A university robotics group needs one small omnidirectional mobile robot for research and public demonstrations. Its present machines turn before they can move aside, or stop at a door sill. Users want to steer by radio in any direction across lab floors, carpet and sills, and lift the robot onto a bench alone. The group repairs its own equipment, so worn parts must be replaceable with hand tools.

It works indoors, on dry and sometimes dusty floors, and carries no payload beyond its own electronics. The group's charger and bench supply are fixed, and set the electrical figures below.

The maker is a prototype workshop with printing, turning, welding, milling, sheet-metal and rubber work, and with outside suppliers for castings, extrusions, moulding tools, heat treatment, circuit boards and catalogue parts.

| Need | Target or limit |
|---|---|
| Quantity | 1 a year |
| Travel | Any direction without turning first; turns on the spot |
| Speed, lengthwise and sideways | At least 0.12 m/s |
| Step, lengthwise and sideways | 30 mm |
| Length × width × height, charging lead removed | At most 480 × 350 × 280 mm |
| Mass | At most 11 kg |
| Drive supply | 14.4 V nominal, 206 W of rated motor power in all |
| Running time, all drives at full draw | At least 15 minutes |
| Charger connection | 5.5 × 2.1 mm barrel, 2 A |
| Stopping | One switch cuts all drives; loss of radio signal stops the robot |
| Parts and outside work | At most €12,000 |

# The design

## What a 30 mm sill rules out

The sill must be climbed sideways as well as lengthwise. That rules out wheels with small rollers round their rims. Even a 150 mm wheel has rollers only about 40 mm across, and sideways it must climb on one of them. A 20 mm radius can't roll over a 30 mm step. Tracks that swivel could climb it, but they must turn before they move aside.

I choose two tracks of round section. Each runs lengthwise like any track, and also rolls whole about its long axis like a wide wheel. The two motions add up to any heading, and unequal track speeds turn the robot.

A radius of 52 mm puts the roll axis 22 mm above the step's edge. With the axes 210 mm apart, the robot is 314 mm wide. That leaves 106 mm between the crawlers for a frame.

## A motor inside the crawler

The track drive could stay on the body and reach the crawler through its roll shaft. But the shaft passes through the 8 mm slit between two half belts, so it is 6 mm thick. A 3 mm drive shaft inside it would see 16 × 3000 / (π × 3³) = 566 MPa at 3 N m. The motor therefore goes inside the crawler, and only its two leads pass through the shaft.

A 35 mm, 90 W gearmotor lies on the roll axis between side plates 37 mm apart. An Oldham coupling keeps the pinion's side load off the gearhead. A 16:32 bevel pair turns the drive across the crawler and doubles the torque to 6 N m, or 9 N m at the driver's limit.

I size this drive for 11 kg hanging on one crawler's end lugs: 108 N × 0.052 m = 5.6 N m. That is 93% of the rated torque before gear, chain and guide losses, so short climbs may need the 9 N m limit. At 300 degrees a second on a 30.4 mm pitch radius, the track runs at 0.16 m/s.

A milled 6061 gear box holds the cross shaft, pinion and front roll shaft. A similar slide at the other end carries the idler shaft and moves 1.5 mm each way to tension the chains. Both lie in one groove in each side plate, which keeps the two roll shafts in line. The cross shafts are 42CrMo4 steel.

## 220 lugs that open like a fan

A moulded one-piece track would need a large tool for only four belts. The price limit settles this: I use standard 6.35 mm roller chain with tabs, and one small mould for a single lug. Each chain has 110 links and carries 55 lugs, so the robot has 220.

On the straight, the lugs are 11 mm long on a 12.75 mm step. Round the sprocket they stand 24 degrees apart, so each narrows toward the sprocket's axis. Nitrile rubber is vulcanised round a folded stainless steel support, which two screws fix to the chain.

Sideways, smooth rubber won't hold on a sill's edge, and the slit or a seam comes round only every 52 × π / 2 = 82 mm. Each lug therefore has four lengthwise grooves, at most 28 mm apart. They are 5 mm wide and 2.5 mm deep, which is as far as a square edge can enter. None crosses the support's corner, where the rubber is only 2.5 mm thick.

When a crawler rolls, its upper run becomes the lower one, and a sagging chain would leave its guide. Each support therefore ends in a hook that runs in a groove. It lets the run lift 0.4 mm, while the guide's rib enters the chain by 1.25 mm. The guides are milled from polyethylene, as are the skids that carry the lugs' inner ends.

## One belt rolls both crawlers

The body is rigid, so both crawlers must roll alike. Separate 26 W motors would bring the total to 232 W, over the allowance. One motor and one toothed belt stay at 90 + 90 + 26 = 206 W.

The three pulleys have 24 teeth each, so the crawlers turn at gearhead speed. At 170 degrees a second on a 52 mm radius, that gives 0.15 m/s.

On the step, half of an estimated 9.5 kg acts on a 47 mm lever: 47 N × 0.047 m = 2.2 N m. The belt makes the other crawler scrub, which adds about 47 N × 0.8 × 0.052 m = 2.0 N m. The sum of 4.2 N m exceeds the motor's 3 N m rating, so it can only be a short effort. It is just 7% under the driver's 4.5 N m limit, on estimates and without belt losses, which have to be worked out. By belt tables an ordinary 3 mm belt carries about 3.5 N m here and the high-torque grade about 4.5, so I take the latter, 10 mm wide. But 4.2 N m pulls 367 N, more than the 2 × 135 N of preload, so the slack side goes loose and may jump teeth. The preload must be set anew, along with the gearhead's support.

The price is an overhung belt. At 135 N in each span, the pull on a front roll shaft acts 10.5 mm outside its bearing's middle. Bending there is 270 × 10.5 / 21.2 = 134 MPa. I estimate about 390 MPa in the worst blocked case, still to be tested, so the shafts are hard-drawn 304 with at least 600 MPa proof stress.

Fingers could be drawn in at every pulley and idler, so a closed guard covers the whole belt drive. Three screws hold it. Under the crawler pulleys there is room for 2 mm of air and a 2 mm wall, which ends 35 mm above the floor and so 5 mm above a 30 mm step. A hood reaches back over the motor pulley to the motor's bracket.

## A frame between two rolling cylinders

Two milled 5 mm arch plates hold the roll bearings. Their feet end 37 mm above the floor, so a 30 mm step passes beneath. Sawn 20 × 20 mm slotted profile joins them. A welded frame would need a fixture for one robot, and its seats would have to be bored after welding. Here the plates' bearing seats are cut in one set-up.

Decks, lid and nameplate are laser-cut sheet. Tray, switch box, belt guard and slip ring covers are printed in nylon powder, because moulding tools for one robot would take much of the budget.

The height limit lets the electronics stand above the crawlers, where boards and plugs can be reached.

## Current into a turning crawler

Each track motor draws up to 6.3 A. Its leads run through the hollow rear roll shaft to a slip ring rated at 10 A. An absolute angle sensor beside it tells the processor which run is on the floor.

A 14.4 V, 5 Ah pack feeds three driver boards through a 15 A fuse and one 20 A main switch. Six AA cells feed the logic separately. The roll motor's leads run along the deck. The charging lead ends in the barrel plug and hangs over the right crawler, so it must come off for driving. It unplugs from its board, and a releasable cable tie holds it to the roll motor.

## Building it and opening it again

Each crawler is built on its own: gear box, motor and slide between the side plates, then the half tracks from the sides. The front arch goes onto the rails, the crawlers push in, and the rear arch closes the frame. Decks, roll drive, tray and lid follow.

To change a lug, its half track slides off sideways once the slide is backed off and the guide screws and sprocket pins are out. The battery lifts out by a tab once the lid and a retaining bar are off.

## Against the brief

- **Quantity:** met; the small lug mould and a few jigs are the special tooling.
- **Travel:** missed at two roll angles in each turn. There the seams between upper and lower runs lie on the floor, and the runs pull against each other. The robot must roll on a few degrees before it can drive lengthwise or turn. Elsewhere the layout allows any direction, but the firmware that blends the motions is still to be written and tested. It must end each sideways move clear of the seams. Can the group accept that diagonal travel still pauses there while the tracks reverse? Carpet is still to be tried, as its pile adds drag.
- **Speed:** sideways met at nominal voltage, 0.15 m/s; lengthwise 0.16 m/s, but missed while the seams are on the floor.
- **Step:** to be tested both ways. Sideways, torque is close to its limit, and a groove, the slit or a seam must catch the edge, since friction on smooth rubber won't hold. The grooves' depth must be tested before the mould is cut.
- **Size:** met as drawn with the charging lead off, 442 × 314 × 244 mm over guard, covers and screw heads. The stop button will add to this, so the height must be checked again with it.
- **Mass:** to be confirmed by weighing. The pieces add up to about 9.5 kg, inside 11 kg. Lifting it alone isn't shown: it has no handles, and grips clear of the crawlers must be added.
- **Supply:** met, 14.4 V and 206 W.
- **Running time:** met at nominal capacity; 5 Ah / 14.4 A is 20 minutes. The 15 A fuse then runs at 96% of its rating, so its size must be checked for heat.
- **Charger:** met, with a 5.5 × 2.1 mm plug and a 3 A fuse for the 2 A charge. The lead comes off after every charge, and a plain cable tie would have to be cut each time, so its tie is a releasable one.
- **Stopping:** the main switch is met. The stop on lost signal is to be tested with the firmware.
- **Repair with hand tools:** met for lugs, belt, boards and battery, but for the bearings only as whole units: singly they are pressed or bonded in and need a press or heat. A spare arch plate with its bearings, and a spare gear box and tension slide complete with bearings, shafts and gears, must be supplied with the robot, but aren't in the parts list yet; they change with hand tools but add to the price. A worn unit goes back to the workshop for new bearings.
- **Price:** not costed; quotes for parts, outside work and spares must be added up against €12,000 before release. Standard chain, profile, sheet and printed nylon help to keep the price down.

The weakest point is the roll gearhead. The parked belt pull acts 22.5 mm from its face: 270 N × 0.0225 m = 6.1 N m, and 8.8 N m at the 393 N limit. I estimate that at two to four times a usual catalogue allowance. Its bearings and those of the front roll shafts should wear first, so the belt is slackened for storage, and the guard must come off for that. This doesn't cure the overload: before release the motor pulley needs a bearing beyond the belt, which isn't in the model yet. The bevel gears run open to dust, so covers for the gear box must still be drawn. There is no separate emergency stop button. The main switch must become a latching mushroom button for 20 A DC on top of its box. Its depth there has to be worked out, and so does a new path for the left angle sensor's cable, which crosses that spot.

The model that follows doesn't have the stop button, the motor pulley's outer bearing, the gear box covers or the grips yet, and that holds up its release.

design.py (build123d, millimetres) builds the pieces and their assembly, and ends with product, the parts list, where each made piece names the folder of its shop programs. Its other words: bodies: what moves as one, the first standing still; joins: how the copies of a body hold; joints: a tree, each at 0 in the pose drawn; flexible: thin and springy; couples: gears, screws, belts and cables; rolls: how it runs on the floor; cables: drawn only; order: each copy with the way it comes from, and how far; show: about six seconds of the product at work; along: threaded on before the wire is fixed; yearly: how many are made in a year; spec: the ratings, loads, sizes and flows of such a product; drives: what moves each axis. Part 1 of 3:

FILE: design.py
"""Omni-Crawler: two round-section crawlers that run lengthwise as tracks and roll sideways as wheels."""

from math import acos, atan, atan2, ceil, cos, degrees, dist, hypot, pi, radians, sin, tan

from build123d import *


# ---- Crawler: x across, y lengthwise, from the middle of the roll axis
GAUGE = 210
RADIUS = 52
SPAN = 255  # between the sprocket shafts: 40 pitches of a run-in chain; the slide takes up 253.5 to 256.5
AXLE_Y = SPAN / 2
SLIT = 8
ROLL_ANGLE = {"left": 5, "right": 185}

# Chain ANSI 25 (ISO 04C) with K1 tabs on every outer link
PITCH = 6.35
TEETH = 30
RUN_LINKS = 40
PITCH_R = PITCH / 2 / sin(pi / TEETH)
CHAIN_X = 20.5
BUSH_D, CHAIN_INNER, LINK_T, LINK_H, OUTER_LINK_H = 3.3, 3.18, 0.75, 5.84, 5.05
CHAIN_PIN_D, CHAIN_PIN_L = 2.3, 7.6
TAB_HEIGHT, TAB_W, TAB_REACH, TAB_HOLE, TAB_HOLE_D = 4.75, 5.6, 10.7, 7.15, 3.4
SPROCKET_T, SPROCKET_HUB_D, SPROCKET_HUB_L = 2.8, 16, 7
SPROCKET_X = CHAIN_X - SPROCKET_T / 2
SPROCKET_PIN_X = 25.5
DRIVE_TURN, IDLER_TURN = 30, 42  # each sprocket's pin lies along a tooth, and is driven through a gap between two lugs

# Lug
LUG_W, LUG_STEP = 11, 2 * SPAN / RUN_LINKS
LUG_TIP_Z = 3.5
LUG_GAP = 0.3  # between the rubber of neighbours where they fan out
SUPPORT_T, SUPPORT_W, SUPPORT_TAPER_Z = 2, 6, 19
HOOK_X, HOOK_Z, HOOK_W = 29.1, 11, 2.5  # the support's leg ends in a hook that runs in the lug guide, and keeps the chain on its rib at any roll
SUPPORT_PROUD = 0.5  # the rubber is vulcanised round the support's back and edges, and stops so far short of its sliding face
FOOT_Z = PITCH_R + TAB_HEIGHT
LEG_X = 33.2  # 0.3 clear of the lug guide
LUG_SCREW_X, LUG_SCREW_D = (CHAIN_X - TAB_HOLE, CHAIN_X + TAB_HOLE), 3
THREAD_RELIEF_D, TIP_ROOM_DEPTH = 3.6, 1.8  # for the run-out of the screws' threads, and for their tips
TREAD_GROOVES, TREAD_GROOVE_W, TREAD_GROOVE_DEPTH = (17, 31, 62, 76), 5, 2.5  # degrees up from the seam; they catch a sill's edge, and keep clear of the support's corner

# Frame of the crawler
PLATE_X, PLATE_T, PLATE_L, PLATE_H = 18.5, 4, 184, 49
GROOVE_W, GROOVE_DEPTH, TONGUE_PLAY = 12, 1.5, 0.04  # gear box and slide lie in one groove of each side plate, which lines up the roll shafts
WINDOW_Y, WINDOW_L, WINDOW_H, WINDOW_R = 32, 48, 16, 5
ROD_D, ROD_Z, ROD_Y, ROD_THREAD = 6, 21, (-88, 0, 88), 8
BULKHEAD_Y, BULKHEAD_T, BULKHEAD_H = (-54.5, 67), 6, 2 * ROD_Z + ROD_D
BOX_SCREW_Y, SLIDE_SCREW_Y, TENSION_TRAVEL = (-75, -66), (77, 86), 1.5
GUIDE_SCREW_Y, GUIDE_SCREW_Z = [LUG_STEP * (k - 0.25) for k in (-6, 1, 6)], 16.5  # each lies in a gap between two lugs
GUIDE_X0, GUIDE_X1, GUIDE_Z0 = 18.7, 26.9, 7
GUIDE_TOP, RIB_TOP, RIB_W, RIB_RAMP = 27.1, 28.7, 2.8, 6
HEAD_ROOM_D, HEAD_ROOM_DEPTH = 6.2, 2  # for ISO 7380 M3
FLANK_L, FLANK_H, FLANK_T, FLANK_RAMP, RAMP_ANGLE, KEY_SLOT_W = 232, 43, 6, 4.5, 30, 5
HOOK_PLAY, HOOK_GROOVE_W, HOOK_CHAMFER, FLARE, FLARE_L = 0.4, 3, 1.2, 1.5, 12  # a run lifts by the play, a third of the depth that the rib enters the chain
HOOK_GROOVE_Z, HOOK_GROOVE_DEPTH = HOOK_Z + HOOK_PLAY - HOOK_GROOVE_W / 2, LEG_X - HOOK_X  # the hook's end and the leg bear together

# Skid under the slit: it carries the lugs' inner ends, so that the floor can't tip them
SKID_L, SKID_W, SKID_TOP, SKID_RAMP = 250, 18.6, 35.1, 1.5
SKID_T = SKID_TOP - BULKHEAD_H / 2
SKID_BORE_D, SKID_BORE_DEPTH = 6, 5

# Gear box and tension slide, from their sprocket shaft, nose toward -y
BOX_H, CHEEK_X, ROOM_X, BOX_R = 28, 17, 13, 4.5
NOSE_X, NOSE_Y, FRONT_Y, ROOM_Y, WALL_Y = 7, -33.5, -27, -21.5, 26.7
CHEEK_Y, TAIL_Y, BOX_END, SLIDE_END, TAIL_ROOM_X = 29, 38, 66, 55.5, 9
TONGUE_X, TONGUE_W = PLATE_X + GROOVE_DEPTH, GROOVE_W - TONGUE_PLAY
FRONT_SEAT_D, REAR_SEAT_D = 6.03, 5.98  # the front roll shaft slides in, is turned to its pin and bonded; the rear one is pressed
ROOT_DEPTH, ROOT_BORE, ROOT_PIN_Y, ROOT_DRILL_D, REAMER_ROOM = 11, 3.5, -28.5, 5.8, 0.6
ROOT_LEAD, ROOT_LEAD_ANGLE = 1, 15  # takes a roll shaft past the reamer's end to the floor of its seat
LIP_D, COUPLING_ROOM_D, COUPLING_ROOM_Y = 19, 23, 48
CLIP_GROOVE_D, CLIP_GROOVE_W, CLIP_T = 23, 1.1, 1  # DIN 472 for 22 mm
JACK_Z, JACK_L, JACK_LUG_W, JACK_LUG_L, JACK_LUG_TOP, WIRE_HOLE_D = 16.5, 12, 10, 8, 21.5, 18  # a key reaches the jack screw past the rear arch's foot
BRIDGE_Y, CHANNEL_W, CHANNEL_Z = 10.5, 5, 10  # a bridge shuts the idler shaft in, and the motor's leads cross it in a channel

# Track drive
AXLE_D, AXLE_L = 8, 58
AXLE_GROUND_D = AXLE_D - 0.02  # sprocket and pinion shafts slide into place by hand, and are bonded in their bearings
SHAFT_D, FLAT_DEPTH, END_CHAMFER = 6, 0.5, 0.3  # the roll shafts are ground h6, to slide in their bearings
MODULE, PINION_TEETH, WHEEL_TEETH, FACE_W, BACKLASH = 1.25, 16, 32, 7, 0.1
WHEEL_SEAT, WHEEL_BACK, WHEEL_BACK_D = 8, 12.6, 34
BOSS_D, BOSS_L, BOSS_PIN_R, BOSS_PIN_DEPTH = 18, 12, 6.4, 5
CROSS_PIN_D, HUB_PIN_D, SMALL_PIN_D = 3, 2.5, 2
PINION_FRONT, PINION_BACK, PINION_HUB_D, PINION_PIN_Y = 14.5, 26.5, 15, 23.8
COUPLING_Y, COUPLING_D, COUPLING_HUB_L, COUPLING_GAP, TENON_W, TENON_H = 49, 20, 7, 5, 5, 2
COUPLING_END = COUPLING_Y + 2 * COUPLING_HUB_L + COUPLING_GAP
B608 = dict(bore=8, ring=12, outside=22, width=7, flange=22, flange_t=0, seat=22.01)  # ISO 15; it slides into an H7 seat
F606 = dict(bore=6, ring=9, outside=17, width=6, flange=19, flange_t=1.2, seat=16.99)  # the flanged ones are pressed into N7 seats by their outer rings
F688 = dict(bore=8, ring=10.6, outside=16, width=5, flange=18, flange_t=1.1, seat=15.99)
AXLE_SPACER = dict(bore=8.1, outside=10.5, length=SPROCKET_X - CHEEK_X - F688["flange_t"])
SHAFT_SPACER = AXLE_SPACER | dict(length=6)
THRUST_SHIM = dict(bore=8.1, outside=14, length=CHEEK_X + F688["flange_t"] - F688["width"] - WHEEL_BACK)  # DIN 988; backs the bevel wheel on its bearing's inner ring
PINION_BEARING_Y = [PINION_BACK + AXLE_SPACER["length"] + k * (B608["width"] + SHAFT_SPACER["length"]) for k in (0, 1)]
CLIP_Y = PINION_BEARING_Y[0] + B608["width"]
PINION_SHAFT_L = COUPLING_Y + COUPLING_HUB_L - PINION_FRONT
TRACK_MOTOR_Y = BULKHEAD_Y[0] + BULKHEAD_T / 2
TRACK_MOTOR = dict(head_d=32, head_l=43, motor_d=35, motor_l=71, pilot_d=21, bolt_circle=26,
                   shaft_l=15, pin_d=HUB_PIN_D, pin_z=AXLE_Y + TRACK_MOTOR_Y - COUPLING_END + COUPLING_HUB_L / 2)
MOTOR_SHAFT_D, MOTOR_SHAFT_INSIDE, TERMINAL_X, TERMINAL_L, TRACK_LEAD_D = 8, 10, 7, 4, 1.3

# ---- Body
RAIL, RAIL_X, RAIL_Z = 20, 42, 114  # 20 x 20 profile with 6 mm slots
SLOT_W, SLOT_LIP, SLOT_INNER_W, SLOT_WALL, SLOT_DEPTH, RAIL_CORE_D, RAIL_R, RAIL_THREAD = 6, 2, 11, 1.5, 6, 4.2, 1, 15
FRONT_ARCH_Y, REAR_ARCH_Y = -189, 185  # their inner faces; the rear arch is like the front one
CROSS_RAIL_Y = (FRONT_ARCH_Y + RAIL / 2, REAR_ARCH_Y - RAIL / 2)
LONG_RAIL_Y, LONG_RAIL_L = FRONT_ARCH_Y + RAIL, REAR_ARCH_Y - FRONT_ARCH_Y - 2 * RAIL
MIDDLE_RAIL_Y, RAIL_HEAD_ROOM = -42, 9
DECK_W, DECK_T = 2 * RAIL_X + RAIL, 5
DECK_Z = RAIL_Z + RAIL / 2
DECK_TOP = DECK_Z + DECK_T
FRONT_DECK_END, FRONT_NOTCH_W, FRONT_NOTCH_L = -53, 40, 32
REAR_DECK_START, REAR_NOTCH_W, REAR_NOTCH_L = -32, 48, 35
FRONT_DECK_SCREW_Y, POST_Y, DECK_STUD_Y = (CROSS_RAIL_Y[0], -62), (-17, 135), -27.3
DECK_HOLE, DECK_HOLE_D, SPARE_NUT_Y = (36, -71), 2.5, -90

ARCH_T, CROWN_X, CROWN_R, CROWN_UNDER, INNER_R = 5, 50, 12, 89, 6
FOOT_X, FOOT_BOTTOM, FOOT_CHAMFER, FOOT_INNER_X = 118, 37, 9, 96
ARCH_FACE_Y = FRONT_ARCH_Y - ARCH_T
FLANGE_ROOM_D, RETAINER_R, RING_POST_R = 19.2, 12.3, 18
GUARD_T, GUARD_STANDOFF, GUARD_HOOD_Z, GUARD_HOOD_L = 2, 30, 131.5, 9.5
GUARD_EDGE = [(45, 84), (94, 35), (112, 35), (122, 45), (122, 60), (51, 131), (18, 131), (18, 158), (11, 165)]  # round the whole belt drive, 5 above a 30 mm step
GUARD_POST, SPARE_POST, CROWN_SCREW = (-34, 119), (20, 124), (28, 124)

BELT_PITCH, BELT_W, BELT_LAND, BELT_BACK, BELT_TOOTH_R, BELT_TOOTH_IN = 3, 10, 0.38, 0.88, 0.85, 0.67
BELT_Y, BELT_TEETH = -202.5, 222
PULLEY_TEETH, PULLEY_FLANGE_D, PULLEY_W, PULLEY_HUB_D, PULLEY_HUB_L, PULLEY_FACE_D = 24, 26, 11, 14, 10, 18
PULLEY_SCREW_Z, STAKE_RING_D, STAKE_RING_T, STAKE_MARK = 11.5, 17, 0.8, (1.6, 1, 0.5)
CRAWLER_PIN_L = 18  # a cross pin under the belt carries each crawler's torque, and the hub's screw takes up the play
IDLER_TEETH, IDLER_FLANGE_D, ROLLER_D, IDLER_L, IDLER_SLEEVE_D, IDLER_FOOT_D, IDLER_FOOT_T = 14, 16, 12, 15, 6.5, 10, 2
CROWN_IDLER, SHOULDER_IDLER, LOWER_IDLER = (14.5, 114), (50, 103), (31, 94.4)
IDLER_TRAVEL = (93, 97)  # the lower idlers rise in slots and tension the belt; as drawn they stretch it 0.3%, to 135 N
PULLEY_SPACER = dict(bore=6.1, outside=8, length=1)
COLLAR = dict(bore=SHAFT_D, outside=10, length=5)  # behind the front arch; with the pulley it locates the crawler
ROLL_MOTOR_Y, ROLL_MOTOR_Z = -180, 148
ROLL_MOTOR = dict(head_d=30, head_l=54, motor_d=29, motor_l=66, pilot_d=16, bolt_circle=24,
                  shaft_l=24, pin_d=CROSS_PIN_D, pin_z=ROLL_MOTOR_Y - BELT_Y - PULLEY_SCREW_Z)
HEAD_FLANGE_T, ENCODER_L, ENCODER_OUTLET, SEAM = 4, 14, (6, 4, 5), 0.4
SHIM_T, SHIM_W, SHIM_Y0, SHIM_Y1, SHIM_SPARE_Y, SHIM_SPARE_D = 1.5, 53, -189, -158, (-186, -164), 3
BRACKET_T, BRACKET_W, BRACKET_EAR_W, BRACKET_EAR_L, BRACKET_R = 4, 30, 52, 14, 1.6
BRACKET_FORK_W, BRACKET_FORK_L, BRACKET_BOLT_X, BRACKET_OVER_AXIS, BRACKET_CHAMFER = 18, 30, 21, 13, 6.5
BRACKET_AXIS = ROLL_MOTOR_Z - DECK_TOP - SHIM_T
BRACKET_WASHER = dict(bore=5.3, outside=9, length=1)
ROOT_Y = AXLE_Y - NOSE_Y - ROOT_DEPTH
FRONT_SHAFT_L, REAR_SHAFT_L, REAR_SHAFT_BORE, ROLL_FLAT_L, REAR_FLAT_L = 69, 53, ROOT_BORE, 10, 13
CENTRE_HOLE_D, CENTRE_SINK_D, CENTRE_HOLE_DEPTH = 2, 3.5, 3  # in the front shaft's end
LINER = dict(bore=3.1, outside=3.45, length=54)  # keeps the motor's leads off the hollow shaft

# Angle sensor and slip ring on each rear roll shaft, from the arch's outer face; a post clamps their ears
RING_D, RING_EAR_W, RING_EAR_T, RING_PLAY = 24, 10, 1.5, 0.05
SENSOR_Z, RING_Z, RING_END = 1.5, 5.5, 16
RING_TERMINAL, RING_TERMINAL_H, RING_TERMINAL_X = 5, 4, 7.5
RING_POST = dict(bore=4.2, outside=RING_EAR_W, length=14)

# A cover shuts them in, and passes a bump to the arch and the post; x runs up the leg
COVER_W, COVER_END, COVER_H, COVER_WALL, COVER_R = 30, 35, 23.5, 2.5, 4
COVER_ROOM_H, COVER_DOME_D, COVER_PLAY = RING_END + 1, 22.6, 0.3
COVER_SCREW_R, COVER_BOSS_D, COVER_BORE_D, COVER_SEAT_Z = 29.5, 9.5, 6.4, 6
COVER_PORT_Y, COVER_PORT_W, COVER_PORT_H = 8, 6, 5.5

# ---- Electrics
TRAY_W, TRAY_Y0, TRAY_Y1, TRAY_H, WALL = 162, -30, 160, 26, 2
TRAY_POST_L, POST_FOOT = 25, 0.8 + 3.2 + 0.8  # the posts stand on a nut between washers
TRAY_Z = DECK_TOP + POST_FOOT + TRAY_POST_L
TRAY_BEVEL, TRAY_CORNER, TRAY_SEAM_X = (26, 18), 4, 67
BATTERY = (132, 72, 19)
SUMP_W, SUMP_L, SUMP_Y, SUMP_DEPTH = BATTERY[0] + 0.6 + 2 * WALL, BATTERY[1] + 0.6 + 2 * WALL, 49, 15
BATTERY_TOP = TRAY_Z - SUMP_DEPTH + WALL + BATTERY[2]
BAR_SCREW_X, BAR_W = 73.5, 12
BOSS_OUTSIDE, PILOT_D, PILOT_DEPTH = 7, 2.3, 8.5  # for ST2.9 tapping screws
LID_T = 3
LID_TOP = TRAY_Z + TRAY_H + LID_T
LID_SCREWS = ((-30, -25), (76, 62), (76, 121), (-76, 121))
LID_SLOT_X, LID_SLOT_Y, LID_SLOT_W, LID_SLOT_L = -29, 8, 12, 52
SIGNAL_PORT_Y, SIGNAL_Z, POWER_Z = 64, 171, 174
PLUG_NOTCH_W, PLUG_NOTCH_Z = 14, 167  # the motors' plugs pull straight out through the rear wall
PULL_TAB, PULL_TAB_T, PULL_TAB_AT = (30, 20, 16), 0.4, (45, 20)  # lifts the battery
HOOD_Y0, HOOD_H, HOOD_SCREWS = 126, 26, ((-68, 150), (68, 150))
ROCKER_X, ROCKER_CUTOUT, ROCKER_DEPTH, BLADE_X, BLADE_DEPTH, BLADE_T = -45, (30, 11), 19, 5.5, 28, 0.8
TOGGLE_X, TOGGLE_Y, TOGGLE_Z, TOGGLE_EAR = 72, 143, 33, (3, 18, 14)
RECEIVER, RECEIVER_AT, HOOD_PORT_Y = (40, 22, 12), (12, 143), 136
HOLDER, HOLDER_AT, CELL_D, CELL_L, CELL_STEP, CRADLE_D = (110, 48, 16), (35, -10), 14.3, 50.3, 15, 14.6  # IEC LR6 cells
FINGER_GAP_X, FINGER_GAP_W, CLIP_R = 24, 22, 3
PAD, PAD_AT = (68, 40, 4), (53, -10)
LOOP_AT, TIE_FRONT, TIE_LEFT = (76, 27), (-42, 174), (28, 173)
TIE_REAR = 52  # up the rear arch's legs from the roll axes
TIED_LEAD_D, MOTOR_TIE_Y, TIE_W, RELEASE_TIE_W, TIE_T = 3, (-63.5, -92), 2.5, 4.8, 1
FLAG_W, FLAG_L, FLAG_T = 9, 22, 0.3  # marks the charging lead
TIED_LEAD_X = (ROLL_MOTOR["motor_d"] + TIED_LEAD_D) / 2
LEAD_BLOCK, LEAD_BLOCK_Y = (20, 12, 17), -40

BOARD_T, BOARD_R = 1.6, 2
POWER_BOARD, POWER_AT, POWER_POST_L = (58, 64), (-69, 4), 5
POWER_HOLES = ((25, -28), (25, 28), (-6, 28), (-6, -10))
BATTERY_PLUG, SWITCH_PLUG, OUTLET_PLUGS = (3, 19, 0), (-19, -6, 0), ((16, -18, 0), (16, -5, 0), (16, 8, 0))
CHARGE_INLET = (17, 27, 0)
DRIVER_BOARD, DRIVER_X, DRIVER_Y, DRIVER_BOSS_H = (44, 60), (-47, 0, 47), 122, 8
DRIVER_HOLES = tuple((x, y) for x in (-18, 18) for y in (-26, 26))
SUPPLY_PLUG, COMMAND_PLUG, MOTOR_PLUG = (9.5, -22, 0), (-5, -24, 0), (0, 24, 180)
INTERFACE_BOARD, INTERFACE_AT, INTERFACE_POST_L, NAME_POST_L = (130, 76), (-8, 78), 15, 35
INTERFACE_HOLES = tuple((x, y) for x in (-32, 60) for y in (-33, 33))
DRIVE_PLUGS = ((-56, -22, 90), (-56, 0, 90), (-56, 22, 90))
ENCODER_PLUG, RADIO_PLUG, CELL_PLUG, TOGGLE_PLUG = (56, 15, 90), (-6, 33, 0), (56, -16, 90), (38, 33, 0)
ANGLE_PLUGS = ((-44, 33, 0), (50, 33, 0))
PROCESSOR_BOARD, PROCESSOR_AT, PROCESSOR_POST_L = (60, 50), (13, 2), 12  # on the interface board
PROCESSOR_HOLES = tuple((x, y) for x in (-26, 26) for y in (-21, 21))
STACKER_AT, STACKER_ROWS = (0, 20), 11  # on the processor board
NAMEPLATE_T, NAMEPLATE_MARGIN = 2, 5
PLUG_H, ANGLED_PLUG_L, COMMAND_PLUG_L, VH_PITCH, VH_HOLE_D, KK_PITCH = 16.5, 20, 12, 3.96, 1.7, 2.54
MINI_FIT, MINI_FIT_PITCH, MINI_FIT_ROWS, MINI_FIT_HOLE_D = (9.6, 9.6, 23), 4.2, 5.5, 1.4  # Molex Mini-Fit Jr. 2 x 2, mated

CLEAR = {3: 3.4, 4: 4.5, 5: 5.5}  # ISO 273, medium
ON_BASE = (Align.CENTER, Align.CENTER, Align.MIN)
UNDER_TOP = (Align.CENTER, Align.CENTER, Align.MAX)
X, Y, Z = Vector(1, 0, 0), Vector(0, 1, 0), Vector(0, 0, 1)


def facing(point, way, across=None):
    """A place at point with its z along way."""
    return Location(Plane(origin=point, z_dir=way, x_dir=across or (Y if abs(way.X) > 0.9 else X)))


def both(points):
    """The points and their images across x = 0."""
    return [(side * x, y) for x, y in points for side in (-1, 1)]


def symmetric(half):
    """A closed outline from its half on the +x side."""
    return [*half, *[(-x, y) for x, y in reversed(half)]]


def shifted(points, by):
    return [(x + by[0], y + by[1]) for x, y in points]


def corners(sketch, points):
    return [v for v in sketch.vertices() if any(dist((v.X, v.Y), p) < 0.01 for p in points)]


def bolt_circle(diameter):
    return [(diameter / 2 * cos(radians(a)), diameter / 2 * sin(radians(a))) for a in range(45, 360, 90)]


def up_the_leg(side, reach):
    """The point on an arch's leg that lies reach from its roll axis."""
    return side * (GAUGE / 2 - reach * cos(pi / 4)), RADIUS + reach * sin(pi / 4)


# ======== Crawler: lugs and chain

def tread_edge():
    """Half width and height at a lug's tip, and where it reaches its full width."""
    slope = tan(2 * pi / TEETH)
    return [(LUG_TIP_Z * slope - LUG_GAP / 2, LUG_TIP_Z), (LUG_W / 2, (LUG_W + LUG_GAP) / 2 / slope)]


SUPPORT_EDGE = [(HOOK_W / 2, HOOK_Z + SUPPORT_T), (SUPPORT_W / 2, SUPPORT_TAPER_Z)]


def lug_taper(edge):
    """The lug seen from the flank: it narrows to its tip, so that neighbours can fan out round the sprocket."""
    with BuildSketch(Plane.YZ) as taper:
        Polygon(*symmetric([*edge, (edge[-1][0], RADIUS + 1)]), align=None)
    return taper.sketch


def make_lug_support():
    with BuildPart() as support:
        with BuildSketch(Plane.XZ):
            with Locations((0, (FOOT_Z + HOOK_Z) / 2)):
                RectangleRounded(2 * (LEG_X + SUPPORT_T), FOOT_Z - HOOK_Z + 2 * SUPPORT_T, 2 * SUPPORT_T)
                RectangleRounded(2 * LEG_X, FOOT_Z - HOOK_Z, SUPPORT_T, mode=Mode.SUBTRACT)
            Polygon((HOOK_X, 0), (RADIUS, 0), (RADIUS, RADIUS), (SLIT / 2, RADIUS), (SLIT / 2, PITCH_R), (HOOK_X, PITCH_R), align=None, mode=Mode.INTERSECT)
        extrude(amount=LUG_W, both=True)
        extrude(lug_taper([(HOOK_W / 2, 0), *SUPPORT_EDGE]), amount=RADIUS, dir=X, mode=Mode.INTERSECT)
        with Locations(*[facing((x, 0, FOOT_Z), -Z) for x in LUG_SCREW_X]):
            CounterSinkHole(LUG_SCREW_D / 2, THREAD_RELIEF_D / 2, SUPPORT_T, counter_sink_angle=90)
    return support.part


def plugged_support():
    """The support as it stands in the mould: plugs in its threads keep room for the screws' tips."""
    with BuildPart() as insert:
        add(make_lug_support())
        with Locations(*[(x, 0, FOOT_Z) for x in LUG_SCREW_X]):
            Cylinder(THREAD_RELIEF_D / 2, SUPPORT_T, align=ON_BASE)
            Cylinder(LUG_SCREW_D / 2, SUPPORT_T + TIP_ROOM_DEPTH, align=ON_BASE)
    return insert.part


def make_lug_tread():
    with BuildPart() as tread:
        with BuildSketch(Plane.XZ):
            Circle(RADIUS)
            RectangleRounded(2 * (LEG_X + SUPPORT_PROUD), 2 * (FOOT_Z + SUPPORT_PROUD), SUPPORT_T + SUPPORT_PROUD, mode=Mode.SUBTRACT)
            with Locations((SLIT / 2, 0)):
                Rectangle(RADIUS, RADIUS + 1, align=Align.MIN, mode=Mode.INTERSECT)
            with Locations(*[Rot(Z=angle) * Pos(RADIUS, 0) for angle in TREAD_GROOVES]):
                Rectangle(2 * TREAD_GROOVE_DEPTH, TREAD_GROOVE_W, mode=Mode.SUBTRACT)
        extrude(amount=LUG_W, both=True)
        extrude(lug_taper(tread_edge()), amount=RADIUS, dir=X, mode=Mode.INTERSECT)
        add(plugged_support(), mode=Mode.SUBTRACT)
    return tread.part


def chain_links():
    """Middle, turn about x and length of each link, from the top of the drive sprocket round the loop."""
    half = [(-AXLE_Y - PITCH_R * sin(2 * pi * k / TEETH), PITCH_R * cos(2 * pi * k / TEETH)) for k in range(TEETH // 2)]
    half += [(-AXLE_Y + SPAN * k / RUN_LINKS, -PITCH_R) for k in range(RUN_LINKS)]
    pins = half + [(-y, -z) for y, z in half]
    return [((0, (a[0] + b[0]) / 2, (a[1] + b[1]) / 2), degrees(atan2(a[1] - b[1], a[0] - b[0])), dist(a, b)) for a, b in zip(pins, pins[1:] + pins[:1])]


def inner_link():
    with BuildPart() as link:
        with BuildSketch(Plane.YZ.offset(CHAIN_INNER / 2)):
            SlotCenterToCenter(PITCH, LINK_H)
        extrude(amount=LINK_T)
        mirror(about=Plane.YZ)
        with BuildSketch(Plane.YZ), GridLocations(PITCH, 0, 2, 1):
            Circle(BUSH_D / 2)
        extrude(amount=CHAIN_INNER / 2, both=True)
    return link.part


def outer_link():
    inside = CHAIN_INNER / 2 + LINK_T + 0.05
    with BuildPart() as link:
        with BuildSketch(Plane.YZ.offset(inside)):
            SlotCenterToCenter(PITCH, OUTER_LINK_H)
            Rectangle(TAB_W, TAB_HEIGHT, align=(Align.CENTER, Align.MIN))
        extrude(amount=LINK_T)
        with BuildSketch(Plane.XY.offset(TAB_HEIGHT)):
            with Locations((inside, 0)):
                Rectangle(TAB_REACH - inside, TAB_W, align=(Align.MIN, Align.CENTER))
            with Locations((TAB_HOLE, 0)):
                Circle(TAB_HOLE_D / 2, mode=Mode.SUBTRACT)
        extrude(amount=-LINK_T)
        mirror(about=Plane.YZ)
        with BuildSketch(Plane.YZ), GridLocations(PITCH, 0, 2, 1):
            Circle(CHAIN_PIN_D / 2)
        extrude(amount=CHAIN_PIN_L / 2, both=True)
    return link.part


def make_chain():
    kinds = inner_link(), outer_link()
    links = [Location(middle, (turn, 0, 0)) * kinds[k % 2] for k, (middle, turn, _) in enumerate(chain_links())]
    return links[0].fuse(*links[1:])


def make_sprocket():
    seat, tip = BUSH_D / 2 + 0.05, PITCH / 2 * (0.6 + 1 / tan(pi / TEETH))
    with BuildPart() as sprocket:
        with BuildSketch():
            Circle(tip)
            with PolarLocations(PITCH_R, TEETH, start_angle=90 + 180 / TEETH):
                Circle(seat, mode=Mode.SUBTRACT)
                Polygon((-0.7, -1.54), (2.2, -2.85), (2.2, 2.85), (-0.7, 1.54), align=None, mode=Mode.SUBTRACT)
            with PolarLocations(18, 6):
                Circle(6.5, mode=Mode.SUBTRACT)
        extrude(amount=SPROCKET_T)
        Cylinder(SPROCKET_HUB_D / 2, SPROCKET_T + SPROCKET_HUB_L, align=ON_BASE)
        Cylinder(AXLE_D / 2, AXLE_L, mode=Mode.SUBTRACT)
        with Locations(facing((0, 0, SPROCKET_PIN_X - SPROCKET_X), Y)):
            Cylinder(CROSS_PIN_D / 2, SPROCKET_HUB_D + 1, mode=Mode.SUBTRACT)
    return sprocket.part


# ======== Crawler: frame

ROD_HOLES = [(y, side * ROD_Z) for y in ROD_Y for side in (-1, 1)]
GUIDE_HOLES = [(y, side * GUIDE_SCREW_Z) for y in GUIDE_SCREW_Y for side in (-1, 1)]
BULKHEAD_HOLES = [(y, side * ROD_Z) for y in BULKHEAD_Y for side in (-1, 1)]
BOX_SCREW_D = 4.3  # ISO 273, fine


def make_side_plate():
    """z = 0 is its inner face."""
    with BuildPart() as plate:
        with BuildSketch():
            RectangleRounded(PLATE_L, PLATE_H, 2)
            with Locations(*both([(WINDOW_Y, 0)])):
                RectangleRounded(WINDOW_L, WINDOW_H, WINDOW_R, mode=Mode.SUBTRACT)
            with Locations(*ROD_HOLES, *BULKHEAD_HOLES):
                Circle(CLEAR[3] / 2, mode=Mode.SUBTRACT)
            with Locations(*GUIDE_HOLES):
                Circle(3 / 2, mode=Mode.SUBTRACT)
            with Locations(*[(y, 0) for y in BOX_SCREW_Y]):
                Circle(BOX_SCREW_D / 2, mode=Mode.SUBTRACT)
            with Locations(*[(y, 0) for y in SLIDE_SCREW_Y]):
                SlotCenterToCenter(2 * TENSION_TRAVEL, BOX_SCREW_D, mode=Mode.SUBTRACT)
        extrude(amount=PLATE_T)
        Box(PLATE_L, GROOVE_W, GROOVE_DEPTH, align=ON_BASE, mode=Mode.SUBTRACT)
    return plate.part


def blind_thread(d, pitch, depth):
    """A tapped hole down from the current places, drilled three pitches deeper."""
    Cylinder(d / 2, depth, align=UNDER_TOP, mode=Mode.SUBTRACT)
    Cylinder((d - pitch) / 2, depth + 3 * pitch, align=UNDER_TOP, mode=Mode.SUBTRACT)


def make_cross_rod():
    with BuildPart() as rod:
        Cylinder(ROD_D / 2, 2 * PLATE_X)
        chamfer(rod.edges().filter_by(GeomType.CIRCLE), END_CHAMFER)
        with Locations(facing((0, 0, PLATE_X), Z), facing((0, 0, -PLATE_X), -Z)):
            blind_thread(3, 0.5, ROD_THREAD)
    return rod.part


BULKHEAD_THREADS = [((x * PLATE_X, y * ROD_Z, 0), X * x) for x in (-1, 1) for y in (-1, 1)] + [((0, y * BULKHEAD_H / 2, 0), Y * y) for y in (-1, 1)]


def make_bulkhead():
    with BuildPart() as bulkhead:
        with BuildSketch():
            RectangleRounded(2 * PLATE_X, BULKHEAD_H, 1)
            Circle(TRACK_MOTOR["pilot_d"] / 2, mode=Mode.SUBTRACT)
            with Locations(*bolt_circle(TRACK_MOTOR["bolt_circle"])):
                Circle(3.2 / 2, mode=Mode.SUBTRACT)
        extrude(amount=BULKHEAD_T / 2, both=True)
        with Locations(*[facing(point, out) for point, out in BULKHEAD_THREADS]):
            blind_thread(3, 0.5, ROD_THREAD)
    return bulkhead.part


GUIDE_EITHER_WAY = both([(y, GUIDE_SCREW_Z) for y in GUIDE_SCREW_Y])  # one piece serves the upper and the lower run
HEAD_ROOMS = sorted(set(both([(y, ROD_Z) for y in ROD_Y + BULKHEAD_Y])))


def make_chain_guide():
    """Lies as on the right flank's upper run: x lengthwise, y the height over the roll axis, z across."""
    with BuildPart() as guide:
        with BuildSketch(Plane.XY.offset(PLATE_X + PLATE_T)), Locations((0, GUIDE_Z0)):
            Rectangle(PLATE_L, GUIDE_TOP - GUIDE_Z0, align=(Align.CENTER, Align.MIN))
        extrude(amount=GUIDE_X1 - PLATE_X - PLATE_T)
        with BuildSketch(Plane.XY.offset(GUIDE_X0)), Locations((0, PLATE_H / 2)):
            Rectangle(PLATE_L, GUIDE_TOP - PLATE_H / 2, align=(Align.CENTER, Align.MIN))
        extrude(amount=GUIDE_X1 - GUIDE_X0)
        with BuildSketch(Plane.XY.offset(CHAIN_X)):
            Polygon(*symmetric([(PLATE_L / 2, GUIDE_TOP), (PLATE_L / 2 - RIB_RAMP, RIB_TOP)]), align=None)
        extrude(amount=RIB_W / 2, both=True)
        with Locations(*[(x, y, PLATE_X + PLATE_T) for x, y in HEAD_ROOMS]):  # for the heads of the side plate's screws
            Cylinder(HEAD_ROOM_D / 2, HEAD_ROOM_DEPTH, align=ON_BASE, mode=Mode.SUBTRACT)
        with Locations(*GUIDE_EITHER_WAY):
            Cylinder(CLEAR[3] / 2, GUIDE_X1, align=ON_BASE, mode=Mode.SUBTRACT)
    return guide.part


KEY_SLOT_Y, KEY_SLOT_L = sum(SLIDE_SCREW_Y) / 2, SLIDE_SCREW_Y[1] - SLIDE_SCREW_Y[0] + 2 * TENSION_TRAVEL


def ramped_strip(length, width, thickness, ramp):
    run = ramp / tan(radians(RAMP_ANGLE))
    with BuildPart() as strip:
        with BuildSketch(Plane.XZ):
            Polygon(*symmetric([(length / 2, 0), (length / 2, thickness - ramp), (length / 2 - run, thickness)]), align=None)
        extrude(amount=width / 2, both=True)
    return strip.part


def groove_wall(off, beyond=0):
    """A line along a groove for the hooks, off its middle; toward each end it flares, and leads them in."""
    side, end = off / abs(off), FLANK_L / 2
    half = [(end - FLARE_L, off), (end + beyond, off + side * FLARE * (FLARE_L + beyond) / FLARE_L)]
    return [*[(-x, y) for x, y in reversed(half)], *half]


def groove_plan(width, middle):
    with BuildSketch() as plan:
        Polygon(*shifted([*groove_wall(-width / 2), *reversed(groove_wall(width / 2))], (0, middle)), align=None)
    return plan.sketch


def make_lug_guide():
    """It backs the lugs' legs, and holds both runs by their hooks."""
    with BuildPart() as guide:
        add(ramped_strip(FLANK_L, FLANK_H, FLANK_T, FLANK_RAMP))
        for middle in (-HOOK_GROOVE_Z, HOOK_GROOVE_Z):
            groove, mouth = groove_plan(HOOK_GROOVE_W, middle), groove_plan(HOOK_GROOVE_W + 2 * HOOK_CHAMFER, middle)
            extrude(Pos(Z=FLANK_T) * groove, amount=-HOOK_GROOVE_DEPTH, mode=Mode.SUBTRACT)
            loft([Pos(Z=FLANK_T - HOOK_CHAMFER) * groove, Pos(Z=FLANK_T) * mouth], ruled=True, mode=Mode.SUBTRACT)
        with BuildSketch(), Locations((KEY_SLOT_Y, 0)):  # a key reaches the slide's screws through the seam
            SlotCenterToCenter(KEY_SLOT_L, KEY_SLOT_W)
        extrude(amount=FLANK_T, mode=Mode.SUBTRACT)
        with Locations(*[(x, y, FLANK_T) for x, y in GUIDE_HOLES]):
            CounterBoreHole(CLEAR[3] / 2, HEAD_ROOM_D / 2, HEAD_ROOM_DEPTH)
    return guide.part


def make_lug_skid():
    """It lies on the cross rods and bulkheads; its screws stand in the slit, where no lug passes."""
    with BuildPart() as skid:
        add(ramped_strip(SKID_L, SKID_W, SKID_T, SKID_RAMP))
        with Locations(*[(y, 0, SKID_T) for y in BULKHEAD_Y]):
            CounterBoreHole(CLEAR[3] / 2, SKID_BORE_D / 2, SKID_BORE_DEPTH)
    return skid.part


BOX_HOLES_Y, SLIDE_HOLES_Y = [AXLE_Y + y for y in BOX_SCREW_Y], [AXLE_Y - y for y in SLIDE_SCREW_Y]


def box_plan(end):
    with BuildSketch() as plan:
        Polygon(*symmetric([(NOSE_X, NOSE_Y), (NOSE_X, FRONT_Y), (CHEEK_X, FRONT_Y), (CHEEK_X, CHEEK_Y), (TONGUE_X, TAIL_Y), (TONGUE_X, end)]), align=None)
        fillet(corners(plan, both([(NOSE_X, FRONT_Y), (CHEEK_X, FRONT_Y), (CHEEK_X, CHEEK_Y)])), BOX_R)
    return plan.sketch


def room(half):
    with BuildSketch() as sketch:
        Polygon(*symmetric(half), align=None)
        fillet(sketch.vertices(), BOX_R)
    return sketch.sketch


def gear_room():
    return room([(ROOM_X, ROOM_Y), (ROOM_X, WALL_Y)])


def slide_rooms():
    """Before and behind the bridge."""
    return room([(ROOM_X, ROOM_Y), (ROOM_X, -BRIDGE_Y)]), room([(ROOM_X, BRIDGE_Y), (ROOM_X, WALL_Y), (TAIL_ROOM_X, TAIL_Y), (TAIL_ROOM_X, SLIDE_END - JACK_LUG_L)])


def lead_in(diameter, size=END_CHAMFER):
    """Chamfers the mouth of a bore that goes down from the current places."""
    Cone(diameter / 2, diameter / 2 + size, size, align=UNDER_TOP, mode=Mode.SUBTRACT)


def box_blank(end, screws, root_seat, *rooms):
    """What gear box and tension slide share: cheeks with bearing seats, a nose for the roll shaft, a tail with a tongue on each side."""
    with BuildPart() as box:
        extrude(box_plan(end), amount=BOX_H / 2, both=True)
        for sketch in rooms:
            extrude(sketch, amount=BOX_H / 2, both=True, mode=Mode.SUBTRACT)
        with BuildSketch(Plane.XZ.offset(-FRONT_Y)):
            Rectangle(2 * CHEEK_X, BOX_H)
            Rectangle(2 * CHEEK_X, 2 * NOSE_X, mode=Mode.SUBTRACT)
        extrude(amount=FRONT_Y - NOSE_Y, mode=Mode.SUBTRACT)
        with BuildSketch(Plane.XZ):
            Rectangle(2 * TONGUE_X, BOX_H)
            Rectangle(2 * PLATE_X, BOX_H, mode=Mode.SUBTRACT)
            Rectangle(2 * TONGUE_X, TONGUE_W, mode=Mode.SUBTRACT)
        extrude(amount=-end, mode=Mode.SUBTRACT)
        with BuildSketch(Plane.YZ):
            Circle(F688["seat"] / 2)
            with Locations(*[(y, 0) for y in screws]):
                Circle(4 / 2)
        extrude(amount=TONGUE_X, both=True, mode=Mode.SUBTRACT)
        with Locations(*[facing(X * side * CHEEK_X, X * side) for side in (-1, 1)]):
            lead_in(F688["seat"])
        with Locations(facing((0, NOSE_Y, 0), -Y)):
            CounterBoreHole(ROOT_BORE / 2, root_seat / 2, ROOT_DEPTH - REAMER_ROOM, ROOM_Y - NOSE_Y + 1)
            Hole(ROOT_DRILL_D / 2, ROOT_DEPTH)
            lead_in(root_seat)
    return box.part


def make_gear_box():
    """The pinion's first bearing lies between a lip and a clip, which takes the thrust; the second floats."""
    with BuildPart() as box:
        add(box_blank(BOX_END, BOX_HOLES_Y, FRONT_SEAT_D, gear_room()))
        for diameter, y, length in ((LIP_D, WALL_Y - 1, BOX_END), (B608["seat"], PINION_BEARING_Y[0], BOX_END), (CLIP_GROOVE_D, CLIP_Y, CLIP_GROOVE_W), (COUPLING_ROOM_D, COUPLING_ROOM_Y, BOX_END)):
            with Locations(facing((0, y, 0), Y)):
                Cylinder(diameter / 2, length, align=ON_BASE, mode=Mode.SUBTRACT)
        with Locations(facing((0, COUPLING_ROOM_Y, 0), Y)):
            lead_in(B608["seat"])
        with Locations((0, ROOT_PIN_Y)):
            Cylinder(SMALL_PIN_D / 2, BOX_H, mode=Mode.SUBTRACT)
    return box.part


def make_tension_slide():
    with BuildPart() as slide:
        add(box_blank(SLIDE_END, SLIDE_HOLES_Y, REAR_SEAT_D, *slide_rooms()))
        with BuildSketch(Plane.XY.offset(BOX_H / 2)), Locations((0, SLIDE_END)):
            Rectangle(JACK_LUG_W, JACK_LUG_L, align=(Align.CENTER, Align.MAX))
        extrude(amount=JACK_LUG_TOP - BOX_H / 2)
        with BuildSketch(Plane.XZ.offset(-SLIDE_END)):
            Circle(WIRE_HOLE_D / 2)
            with Locations((0, JACK_Z)):
                Circle(4 / 2)
        extrude(amount=JACK_LUG_L + BOX_R, mode=Mode.SUBTRACT)
        with Locations((0, 0, CHANNEL_Z)):
            Box(CHANNEL_W, 2 * BRIDGE_Y, BOX_H, align=ON_BASE, mode=Mode.SUBTRACT)
    return slide.part


# ======== Crawler: shafts and gears

def round_bar(diameter, length):
    with BuildPart() as bar:
        Cylinder(diameter / 2, length, align=ON_BASE)
        chamfer(bar.edges().filter_by(GeomType.CIRCLE), END_CHAMFER)
    return bar.part


def flat(start, length):
    """A flat on the +y side of a roll shaft."""
    with Locations((0, SHAFT_D / 2 - FLAT_DEPTH, start)):
        Box(SHAFT_D, SHAFT_D, length, align=(Align.CENTER, Align.MIN, Align.MIN), mode=Mode.SUBTRACT)


AXLE_PINS = [AXLE_L / 2 + x for x in (-SPROCKET_PIN_X, 0, SPROCKET_PIN_X)]


def make_sprocket_shaft():
    with BuildPart() as shaft:
        add(round_bar(AXLE_GROUND_D, AXLE_L))
        with Locations(*[facing((0, 0, z), Y) for z in AXLE_PINS]):
            Cylinder(CROSS_PIN_D / 2, AXLE_D + 1, mode=Mode.SUBTRACT)
    return shaft.part


PINION_PINS = [y - PINION_FRONT for y in (PINION_PIN_Y, COUPLING_Y + COUPLING_HUB_L / 2)]


def make_pinion_shaft():
    with BuildPart() as shaft:
        add(round_bar(AXLE_GROUND_D, PINION_SHAFT_L))
        with Locations(*[facing((0, 0, z), Y) for z in PINION_PINS]):
            Cylinder(HUB_PIN_D / 2, AXLE_D + 1, mode=Mode.SUBTRACT)
    return shaft.part


ROOT_PIN_Z = NOSE_Y + ROOT_DEPTH - ROOT_PIN_Y


def roll_shaft(length, flat_length):
    """z = 0 stands on the floor of its seat."""
    r, lead = SHAFT_D / 2, ROOT_LEAD * tan(radians(ROOT_LEAD_ANGLE))
    with BuildPart() as shaft:
        with BuildSketch(Plane.XZ):
            Polygon((0, 0), (r - lead, 0), (r, ROOT_LEAD), (r, length - END_CHAMFER), (r - END_CHAMFER, length), (0, length), align=None)
        revolve(axis=Axis.Z)
        flat(length - flat_length, flat_length)
    return shaft.part


FRONT_SHAFT_PINS = ((SMALL_PIN_D, ROOT_PIN_Z), (HUB_PIN_D, -BELT_Y - ROOT_Y))


def make_front_roll_shaft():
    with BuildPart() as shaft:
        add(roll_shaft(FRONT_SHAFT_L, ROLL_FLAT_L))
        for diameter, z in FRONT_SHAFT_PINS:
            with Locations(facing((0, 0, z), Y)):
                Cylinder(diameter / 2, SHAFT_D + 1, mode=Mode.SUBTRACT)
        with Locations((0, 0, FRONT_SHAFT_L)):
            CounterSinkHole(CENTRE_HOLE_D / 2, CENTRE_SINK_D / 2, CENTRE_HOLE_DEPTH, counter_sink_angle=90)
    return shaft.part


def make_rear_roll_shaft():
    with BuildPart() as shaft:
        add(roll_shaft(REAR_SHAFT_L, REAR_FLAT_L))
        Cylinder(REAR_SHAFT_BORE / 2, REAR_SHAFT_L, align=ON_BASE, mode=Mode.SUBTRACT)
    return shaft.part


def make_coupling():
    """One hub of the Oldham coupling, which keeps the pinion's side load off the gearhead."""
    with BuildPart() as hub:
        Cylinder(COUPLING_D / 2, COUPLING_HUB_L, align=ON_BASE)
        with BuildSketch(Plane.XY.offset(COUPLING_HUB_L)):
            Circle(COUPLING_D / 2)
            Rectangle(COUPLING_D + 1, TENON_W, rotation=45, mode=Mode.INTERSECT)
        extrude(amount=TENON_H)
        Hole(AXLE_D / 2)
        with Locations(facing((0, 0, COUPLING_HUB_L / 2), Y)):
            Cylinder(HUB_PIN_D / 2, COUPLING_D + 1, mode=Mode.SUBTRACT)
    return hub.part


def make_coupling_disc():
    with BuildPart() as disc:
        Cylinder(COUPLING_D / 2, COUPLING_GAP - 0.1)
        Hole(AXLE_D / 2 + 0.5)
        for side in (-1, 1):
            with Locations(Pos(Z=side * COUPLING_GAP / 2) * Rot(Z=-side * 45)):
                Box(COUPLING_D + 1, TENON_W + 0.04, 2 * TENON_H + 0.2, mode=Mode.SUBTRACT)
    return disc.part


def make_collar():
    with BuildPart() as collar:
        add(ring(**COLLAR))
        with Locations(facing((0, 0, COLLAR["length"] / 2), Y)):
            Cylinder(3 / 2, COLLAR["outside"], align=ON_BASE, mode=Mode.SUBTRACT)
    return collar.part


def make_gear_boss():
    """The bevel wheel's reversed boss; z = 0 bears on the wheel."""
    with BuildPart() as boss:
        Cylinder(BOSS_D / 2, BOSS_L, align=UNDER_TOP)
        Cylinder(AXLE_D / 2, BOSS_L, align=UNDER_TOP, mode=Mode.SUBTRACT)
        chamfer(boss.edges().filter_by(GeomType.CIRCLE), END_CHAMFER)
        with GridLocations(2 * BOSS_PIN_R, 0, 2, 1):
            Hole(HUB_PIN_D / 2, BOSS_PIN_DEPTH)
        with Locations(facing((0, 0, -WHEEL_SEAT), Y)):
            Cylinder(CROSS_PIN_D / 2, BOSS_D + 1, mode=Mode.SUBTRACT)
    return boss.part


def bevel_gear(teeth, mate, bore, front, back, hub_d, first_gap):
    """A straight bevel gear, 20 degrees, with its apex at the origin; its teeth are those of the spur gear on its back cone."""
    cone, reach, alpha = atan(teeth / mate), MODULE * hypot(teeth, mate) / 2, radians(20)
    toe, pitch_r, under = 1 - FACE_W / reach, MODULE * teeth / 2 / cos(cone), -1.5 * MODULE

    def on_back_cone(height):
        return Vector(reach * sin(cone) + height * cos(cone), reach * cos(cone) - height * sin(cone))

    def flank(height, side):
        r = pitch_r + height
        pressure = acos(min(pitch_r * cos(alpha) / r, 1))
        angle = (pi * MODULE / 4 + BACKLASH / 4) / pitch_r + tan(pressure) - pressure - tan(alpha) + alpha
        point = on_back_cone(r * cos(angle) - pitch_r)
        return Vector(point.X, side * r * sin(angle), point.Y)

    def gap(size):
        sides = [[flank(h * MODULE, side) * size for h in (-1.25, -0.6, 0, 0.6, 1.2)] for side in (-1, 1)]
        return Wire([*map(Edge.make_spline, sides), Edge.make_line(sides[0][0], sides[1][0]), Edge.make_line(sides[0][-1], sides[1][-1])])

    tip, root = on_back_cone(MODULE), on_back_cone(under)
    with BuildPart() as gear:
        with BuildSketch(Plane.XZ):
            Polygon((bore / 2, front), (root.X * toe - 0.3, front), root * toe, tip * toe, tip, root, (hub_d / 2, root.Y + 0.5), (hub_d / 2, back), (bore / 2, back), align=None)
        revolve(axis=Axis.Z)
        with PolarLocations(0, teeth, start_angle=first_gap):
            add(Solid.make_loft([gap(toe - 0.05), gap(1.03)], ruled=True), mode=Mode.SUBTRACT)
    return gear.part


def make_bevel_wheel():
    with BuildPart() as wheel:
        add(bevel_gear(WHEEL_TEETH, PINION_TEETH, AXLE_D, WHEEL_SEAT, WHEEL_BACK, WHEEL_BACK_D, -DRIVE_TURN))
        with GridLocations(2 * BOSS_PIN_R, 0, 2, 1):
            Cylinder(HUB_PIN_D / 2, WHEEL_BACK, align=ON_BASE, mode=Mode.SUBTRACT)
    return wheel.part


def make_bevel_pinion():
    with BuildPart() as pinion:
        add(bevel_gear(PINION_TEETH, WHEEL_TEETH, AXLE_D, PINION_FRONT, PINION_BACK, PINION_HUB_D, 180 / PINION_TEETH))
        with Locations(facing((0, 0, PINION_PIN_Y), Y)):
            Cylinder(HUB_PIN_D / 2, PINION_HUB_D + 1, mode=Mode.SUBTRACT)
    return pinion.part


def ring(bore, outside, length):
    with BuildPart() as part:
        Cylinder(outside / 2, length, align=ON_BASE)
        Cylinder(bore / 2, length, align=ON_BASE, mode=Mode.SUBTRACT)
    return part.part


def make_axle_spacer():
    return ring(**AXLE_SPACER)


def make_shaft_spacer():
    return ring(**SHAFT_SPACER)


def make_pulley_spacer():
    return ring(**PULLEY_SPACER)


def make_slip_ring_post():
    return ring(**RING_POST)

def make_bearing_outer(size):
    """It hangs under z = 0, and its flange, if it has one, stands on it."""
    with BuildPart() as outer:
        Cylinder(size["outside"] / 2, size["width"] - size["flange_t"], align=UNDER_TOP)
        if size["flange_t"]:
            Cylinder(size["flange"] / 2, size["flange_t"], align=ON_BASE)
        Cylinder(size["ring"] / 2 + 0.05, 2 * size["width"], mode=Mode.SUBTRACT)
        with Locations((0, 0, size["flange_t"]), (0, 0, size["flange_t"] - size["width"])):  # the shields lie below the faces
            Cylinder(size["outside"] / 2 - 0.9, 0.6, mode=Mode.SUBTRACT)
    return outer.part


def make_bearing_inner(size):
    with BuildPart() as inner, Locations((0, 0, size["flange_t"] - size["width"])):
        add(ring(size["bore"], size["ring"], size["width"]))
    return inner.part


def seam(diameter, z):
    """The joint between two parts of a round case."""
    with Locations((0, 0, z - SEAM / 2)):
        add(ring(diameter - 2 * SEAM, diameter + 1, SEAM), mode=Mode.SUBTRACT)


def make_gearhead(size):
    """Its face lies at z = 0 and its shaft points to +z."""
    with BuildPart() as head:
        Cylinder(size["head_d"] / 2, size["head_l"], align=UNDER_TOP)
        chamfer(head.edges().filter_by(GeomType.CIRCLE), 0.5)
        seam(size["head_d"], -HEAD_FLANGE_T)
        Cylinder(size["pilot_d"] / 2, 2, align=ON_BASE)
        Cylinder(MOTOR_SHAFT_D / 2 + 0.02, 2 * MOTOR_SHAFT_INSIDE, mode=Mode.SUBTRACT)
        with Locations(*bolt_circle(size["bolt_circle"])):
            Hole(3 / 2, 6)
    return head.part


def make_motor(size):
    with BuildPart() as motor:
        with Locations((0, 0, -size["head_l"])):
            Cylinder(size["motor_d"] / 2, size["motor_l"], align=UNDER_TOP)
        chamfer(motor.edges().filter_by(GeomType.CIRCLE).sort_by(Axis.Z)[0], 1)
        with Locations(*[(x, 0, -size["head_l"] - size["motor_l"]) for x in (-TERMINAL_X, TERMINAL_X)]):
            Box(0.8, 2.8, TERMINAL_L, align=UNDER_TOP)
    return motor.part


ENCODER_Z = ENCODER_L - ROLL_MOTOR["head_l"] - ROLL_MOTOR["motor_l"]


def make_roll_motor():
    """The encoder's cap closes its tail; the encoder's cable leaves along the motor's left side."""
    with BuildPart() as motor:
        add(make_motor(ROLL_MOTOR))
        seam(ROLL_MOTOR["motor_d"], ENCODER_Z)
        with Locations((1 - TIED_LEAD_X, 0, ENCODER_Z - 1)):
            Box(*ENCODER_OUTLET, align=UNDER_TOP)
    return motor.part


def make_gearhead_shaft(size):
    with BuildPart() as shaft:
        with Locations((0, 0, 0.1 - MOTOR_SHAFT_INSIDE)):
            add(round_bar(MOTOR_SHAFT_D, size["shaft_l"] + MOTOR_SHAFT_INSIDE - 0.1))
        with Locations(facing((0, 0, size["pin_z"]), Y)):
            Cylinder(size["pin_d"] / 2, MOTOR_SHAFT_D + 1, mode=Mode.SUBTRACT)
    return shaft.part


# ======== Body

def rail_slot():
    """One slot of the profile, from its mouth on the +y face inward; the +x half."""
    lip = RAIL / 2 - SLOT_LIP
    return [(SLOT_W / 2, RAIL / 2), (SLOT_W / 2, lip), (SLOT_INNER_W / 2, lip), (SLOT_INNER_W / 2, lip - SLOT_WALL), (SLOT_W / 2, RAIL / 2 - SLOT_DEPTH)]


def rail(length, tapped):
    with BuildPart() as part:
        with BuildSketch():
            RectangleRounded(RAIL, RAIL, RAIL_R)
            with PolarLocations(0, 4):
                Polygon(*reversed(symmetric(rail_slot())), align=None, mode=Mode.SUBTRACT)
            Circle(RAIL_CORE_D / 2, mode=Mode.SUBTRACT)
        extrude(amount=length)
        if tapped:
            with Locations(facing((0, 0, 0), -Z), facing((0, 0, length), Z)):
                Cylinder(5 / 2, RAIL_THREAD, align=UNDER_TOP, mode=Mode.SUBTRACT)
    return part.part


def make_long_rail():
    with BuildPart() as part:
        add(rail(LONG_RAIL_L, tapped=True))
        with Locations(facing((RAIL / 2, 0, MIDDLE_RAIL_Y - LONG_RAIL_Y), X)):
            CounterBoreHole(CLEAR[5] / 2, RAIL_HEAD_ROOM / 2, SLOT_DEPTH)
    return part.part


def make_cross_rail():
    with BuildPart() as part:
        add(rail(DECK_W, tapped=False))
        with Locations(*[facing((0, 0, DECK_W / 2 + x), X) for x in (-RAIL_X, RAIL_X)]):
            Cylinder(CLEAR[5] / 2, RAIL, mode=Mode.SUBTRACT)
    return part.part


def make_middle_rail():
    return rail(2 * RAIL_X - RAIL, tapped=True)


ROLL_AXES = both([(GAUGE / 2, RADIUS)])
ARCH_M4 = [*both([CROWN_IDLER, SHOULDER_IDLER]), *[up_the_leg(side, RING_POST_R) for side in (-1, 1)]]
ARCH_M3 = [GUARD_POST, CROWN_SCREW, *both([SPARE_POST]), *[up_the_leg(side, reach) for side in (-1, 1) for reach in (RETAINER_R, COVER_SCREW_R)]]
ARCH_RAIL_HOLES = both([(RAIL_X, RAIL_Z)])


def arch_outline():
    crown, inner = (CROWN_X, DECK_TOP), (FOOT_INNER_X - (CROWN_UNDER - FOOT_BOTTOM), CROWN_UNDER)
    foot = [(FOOT_INNER_X, FOOT_BOTTOM), (FOOT_X - FOOT_CHAMFER, FOOT_BOTTOM), (FOOT_X, FOOT_BOTTOM + FOOT_CHAMFER), (FOOT_X, DECK_TOP - (FOOT_X - CROWN_X))]
    with BuildSketch() as outline:
        Polygon(*symmetric([inner, *foot, crown]), align=None)
        fillet(corners(outline, both([crown])), CROWN_R)
        fillet(corners(outline, both([inner])), INNER_R)
        fillet(corners(outline, both(foot)), 2)
    return outline.sketch


def idler_slots():
    with BuildSketch() as slots, Locations(*both([(LOWER_IDLER[0], sum(IDLER_TRAVEL) / 2)])):
        SlotCenterToCenter(IDLER_TRAVEL[1] - IDLER_TRAVEL[0], BOX_SCREW_D, rotation=90)
    return slots.sketch


def make_arch_plate():
    """y is the height over the floor; z = 0 is the face toward the crawlers."""
    with BuildPart() as arch:
        with BuildSketch():
            add(arch_outline())
            for points, diameter in ((ARCH_M4, 4), (ARCH_M3, 3), (ARCH_RAIL_HOLES, CLEAR[5])):
                with Locations(*points):
                    Circle(diameter / 2, mode=Mode.SUBTRACT)
            add(idler_slots(), mode=Mode.SUBTRACT)
        extrude(amount=ARCH_T)
        with Locations(*[facing(axis, -Z) for axis in ROLL_AXES]):
            CounterBoreHole(F606["seat"] / 2, FLANGE_ROOM_D / 2, F606["flange_t"])
            with Locations((0, 0, -F606["flange_t"])):
                lead_in(F606["seat"])
    return arch.part


GUARD_POSTS = [GUARD_POST, *[up_the_leg(side, COVER_SCREW_R) for side in (-1, 1)]]


def guard_outline():
    with BuildSketch() as outline:
        Polygon(*symmetric(GUARD_EDGE), align=None)
        fillet(corners(outline, both(GUARD_EDGE[1:6] + GUARD_EDGE[7:])), GUARD_T + 1)
    return outline.sketch


def make_belt_guard():
    """y is the height over the floor; z = 0 is the arch's outer face. A hood reaches back over the motor pulley's hub to the bracket."""
    with BuildPart() as guard:
        extrude(guard_outline(), amount=GUARD_STANDOFF + GUARD_T)
        with BuildSketch():
            add(guard_outline())
            with Locations((0, GUARD_HOOD_Z)):
                Rectangle(DECK_W, DECK_W, align=(Align.CENTER, Align.MIN), mode=Mode.INTERSECT)
        extrude(amount=-GUARD_HOOD_L)
        with BuildSketch(Plane.XY.offset(-GUARD_HOOD_L)):
            add(guard_outline())
            offset(amount=-GUARD_T)
        extrude(amount=GUARD_HOOD_L + GUARD_STANDOFF, mode=Mode.SUBTRACT)
        with Locations(*[(x, y, GUARD_STANDOFF) for x, y in GUARD_POSTS]):
            Cylinder(CLEAR[3] / 2, GUARD_T, align=ON_BASE, mode=Mode.SUBTRACT)
    return guard.part


FRONT_DECK_SCREWS = both([(RAIL_X, y) for y in FRONT_DECK_SCREW_Y])
BRACKET_BOLTS = both([(BRACKET_BOLT_X, CROSS_RAIL_Y[0])])
POSTS, DECK_STUDS = both([(RAIL_X, y) for y in POST_Y]), both([(RAIL_X, DECK_STUD_Y)])
REAR_DECK_SCREWS = both([(RAIL_X, CROSS_RAIL_Y[1])])


def make_front_deck():
    with BuildPart() as deck:
        with BuildSketch():
            with Locations((0, FRONT_DECK_END)):
                Rectangle(DECK_W, FRONT_DECK_END - FRONT_ARCH_Y, align=(Align.CENTER, Align.MAX))
                RectangleRounded(FRONT_NOTCH_W, 2 * FRONT_NOTCH_L, 1, mode=Mode.SUBTRACT)
            with Locations(*FRONT_DECK_SCREWS):
                Circle(5 / 2, mode=Mode.SUBTRACT)
            with Locations(*BRACKET_BOLTS):
                Circle(CLEAR[5] / 2, mode=Mode.SUBTRACT)
            with Locations(DECK_HOLE):
                Circle(DECK_HOLE_D / 2, mode=Mode.SUBTRACT)
        extrude(amount=DECK_T)
    return deck.part


def make_rear_deck():
    with BuildPart() as deck:
        with BuildSketch():
            with Locations((0, REAR_DECK_START)):
                Rectangle(DECK_W, REAR_ARCH_Y - REAR_DECK_START, align=(Align.CENTER, Align.MIN))
                RectangleRounded(REAR_NOTCH_W, 2 * REAR_NOTCH_L, 1, mode=Mode.SUBTRACT)
            with Locations(*POSTS, *DECK_STUDS, *REAR_DECK_SCREWS):
                Circle(CLEAR[4] / 2, mode=Mode.SUBTRACT)
        extrude(amount=DECK_T)
    return deck.part
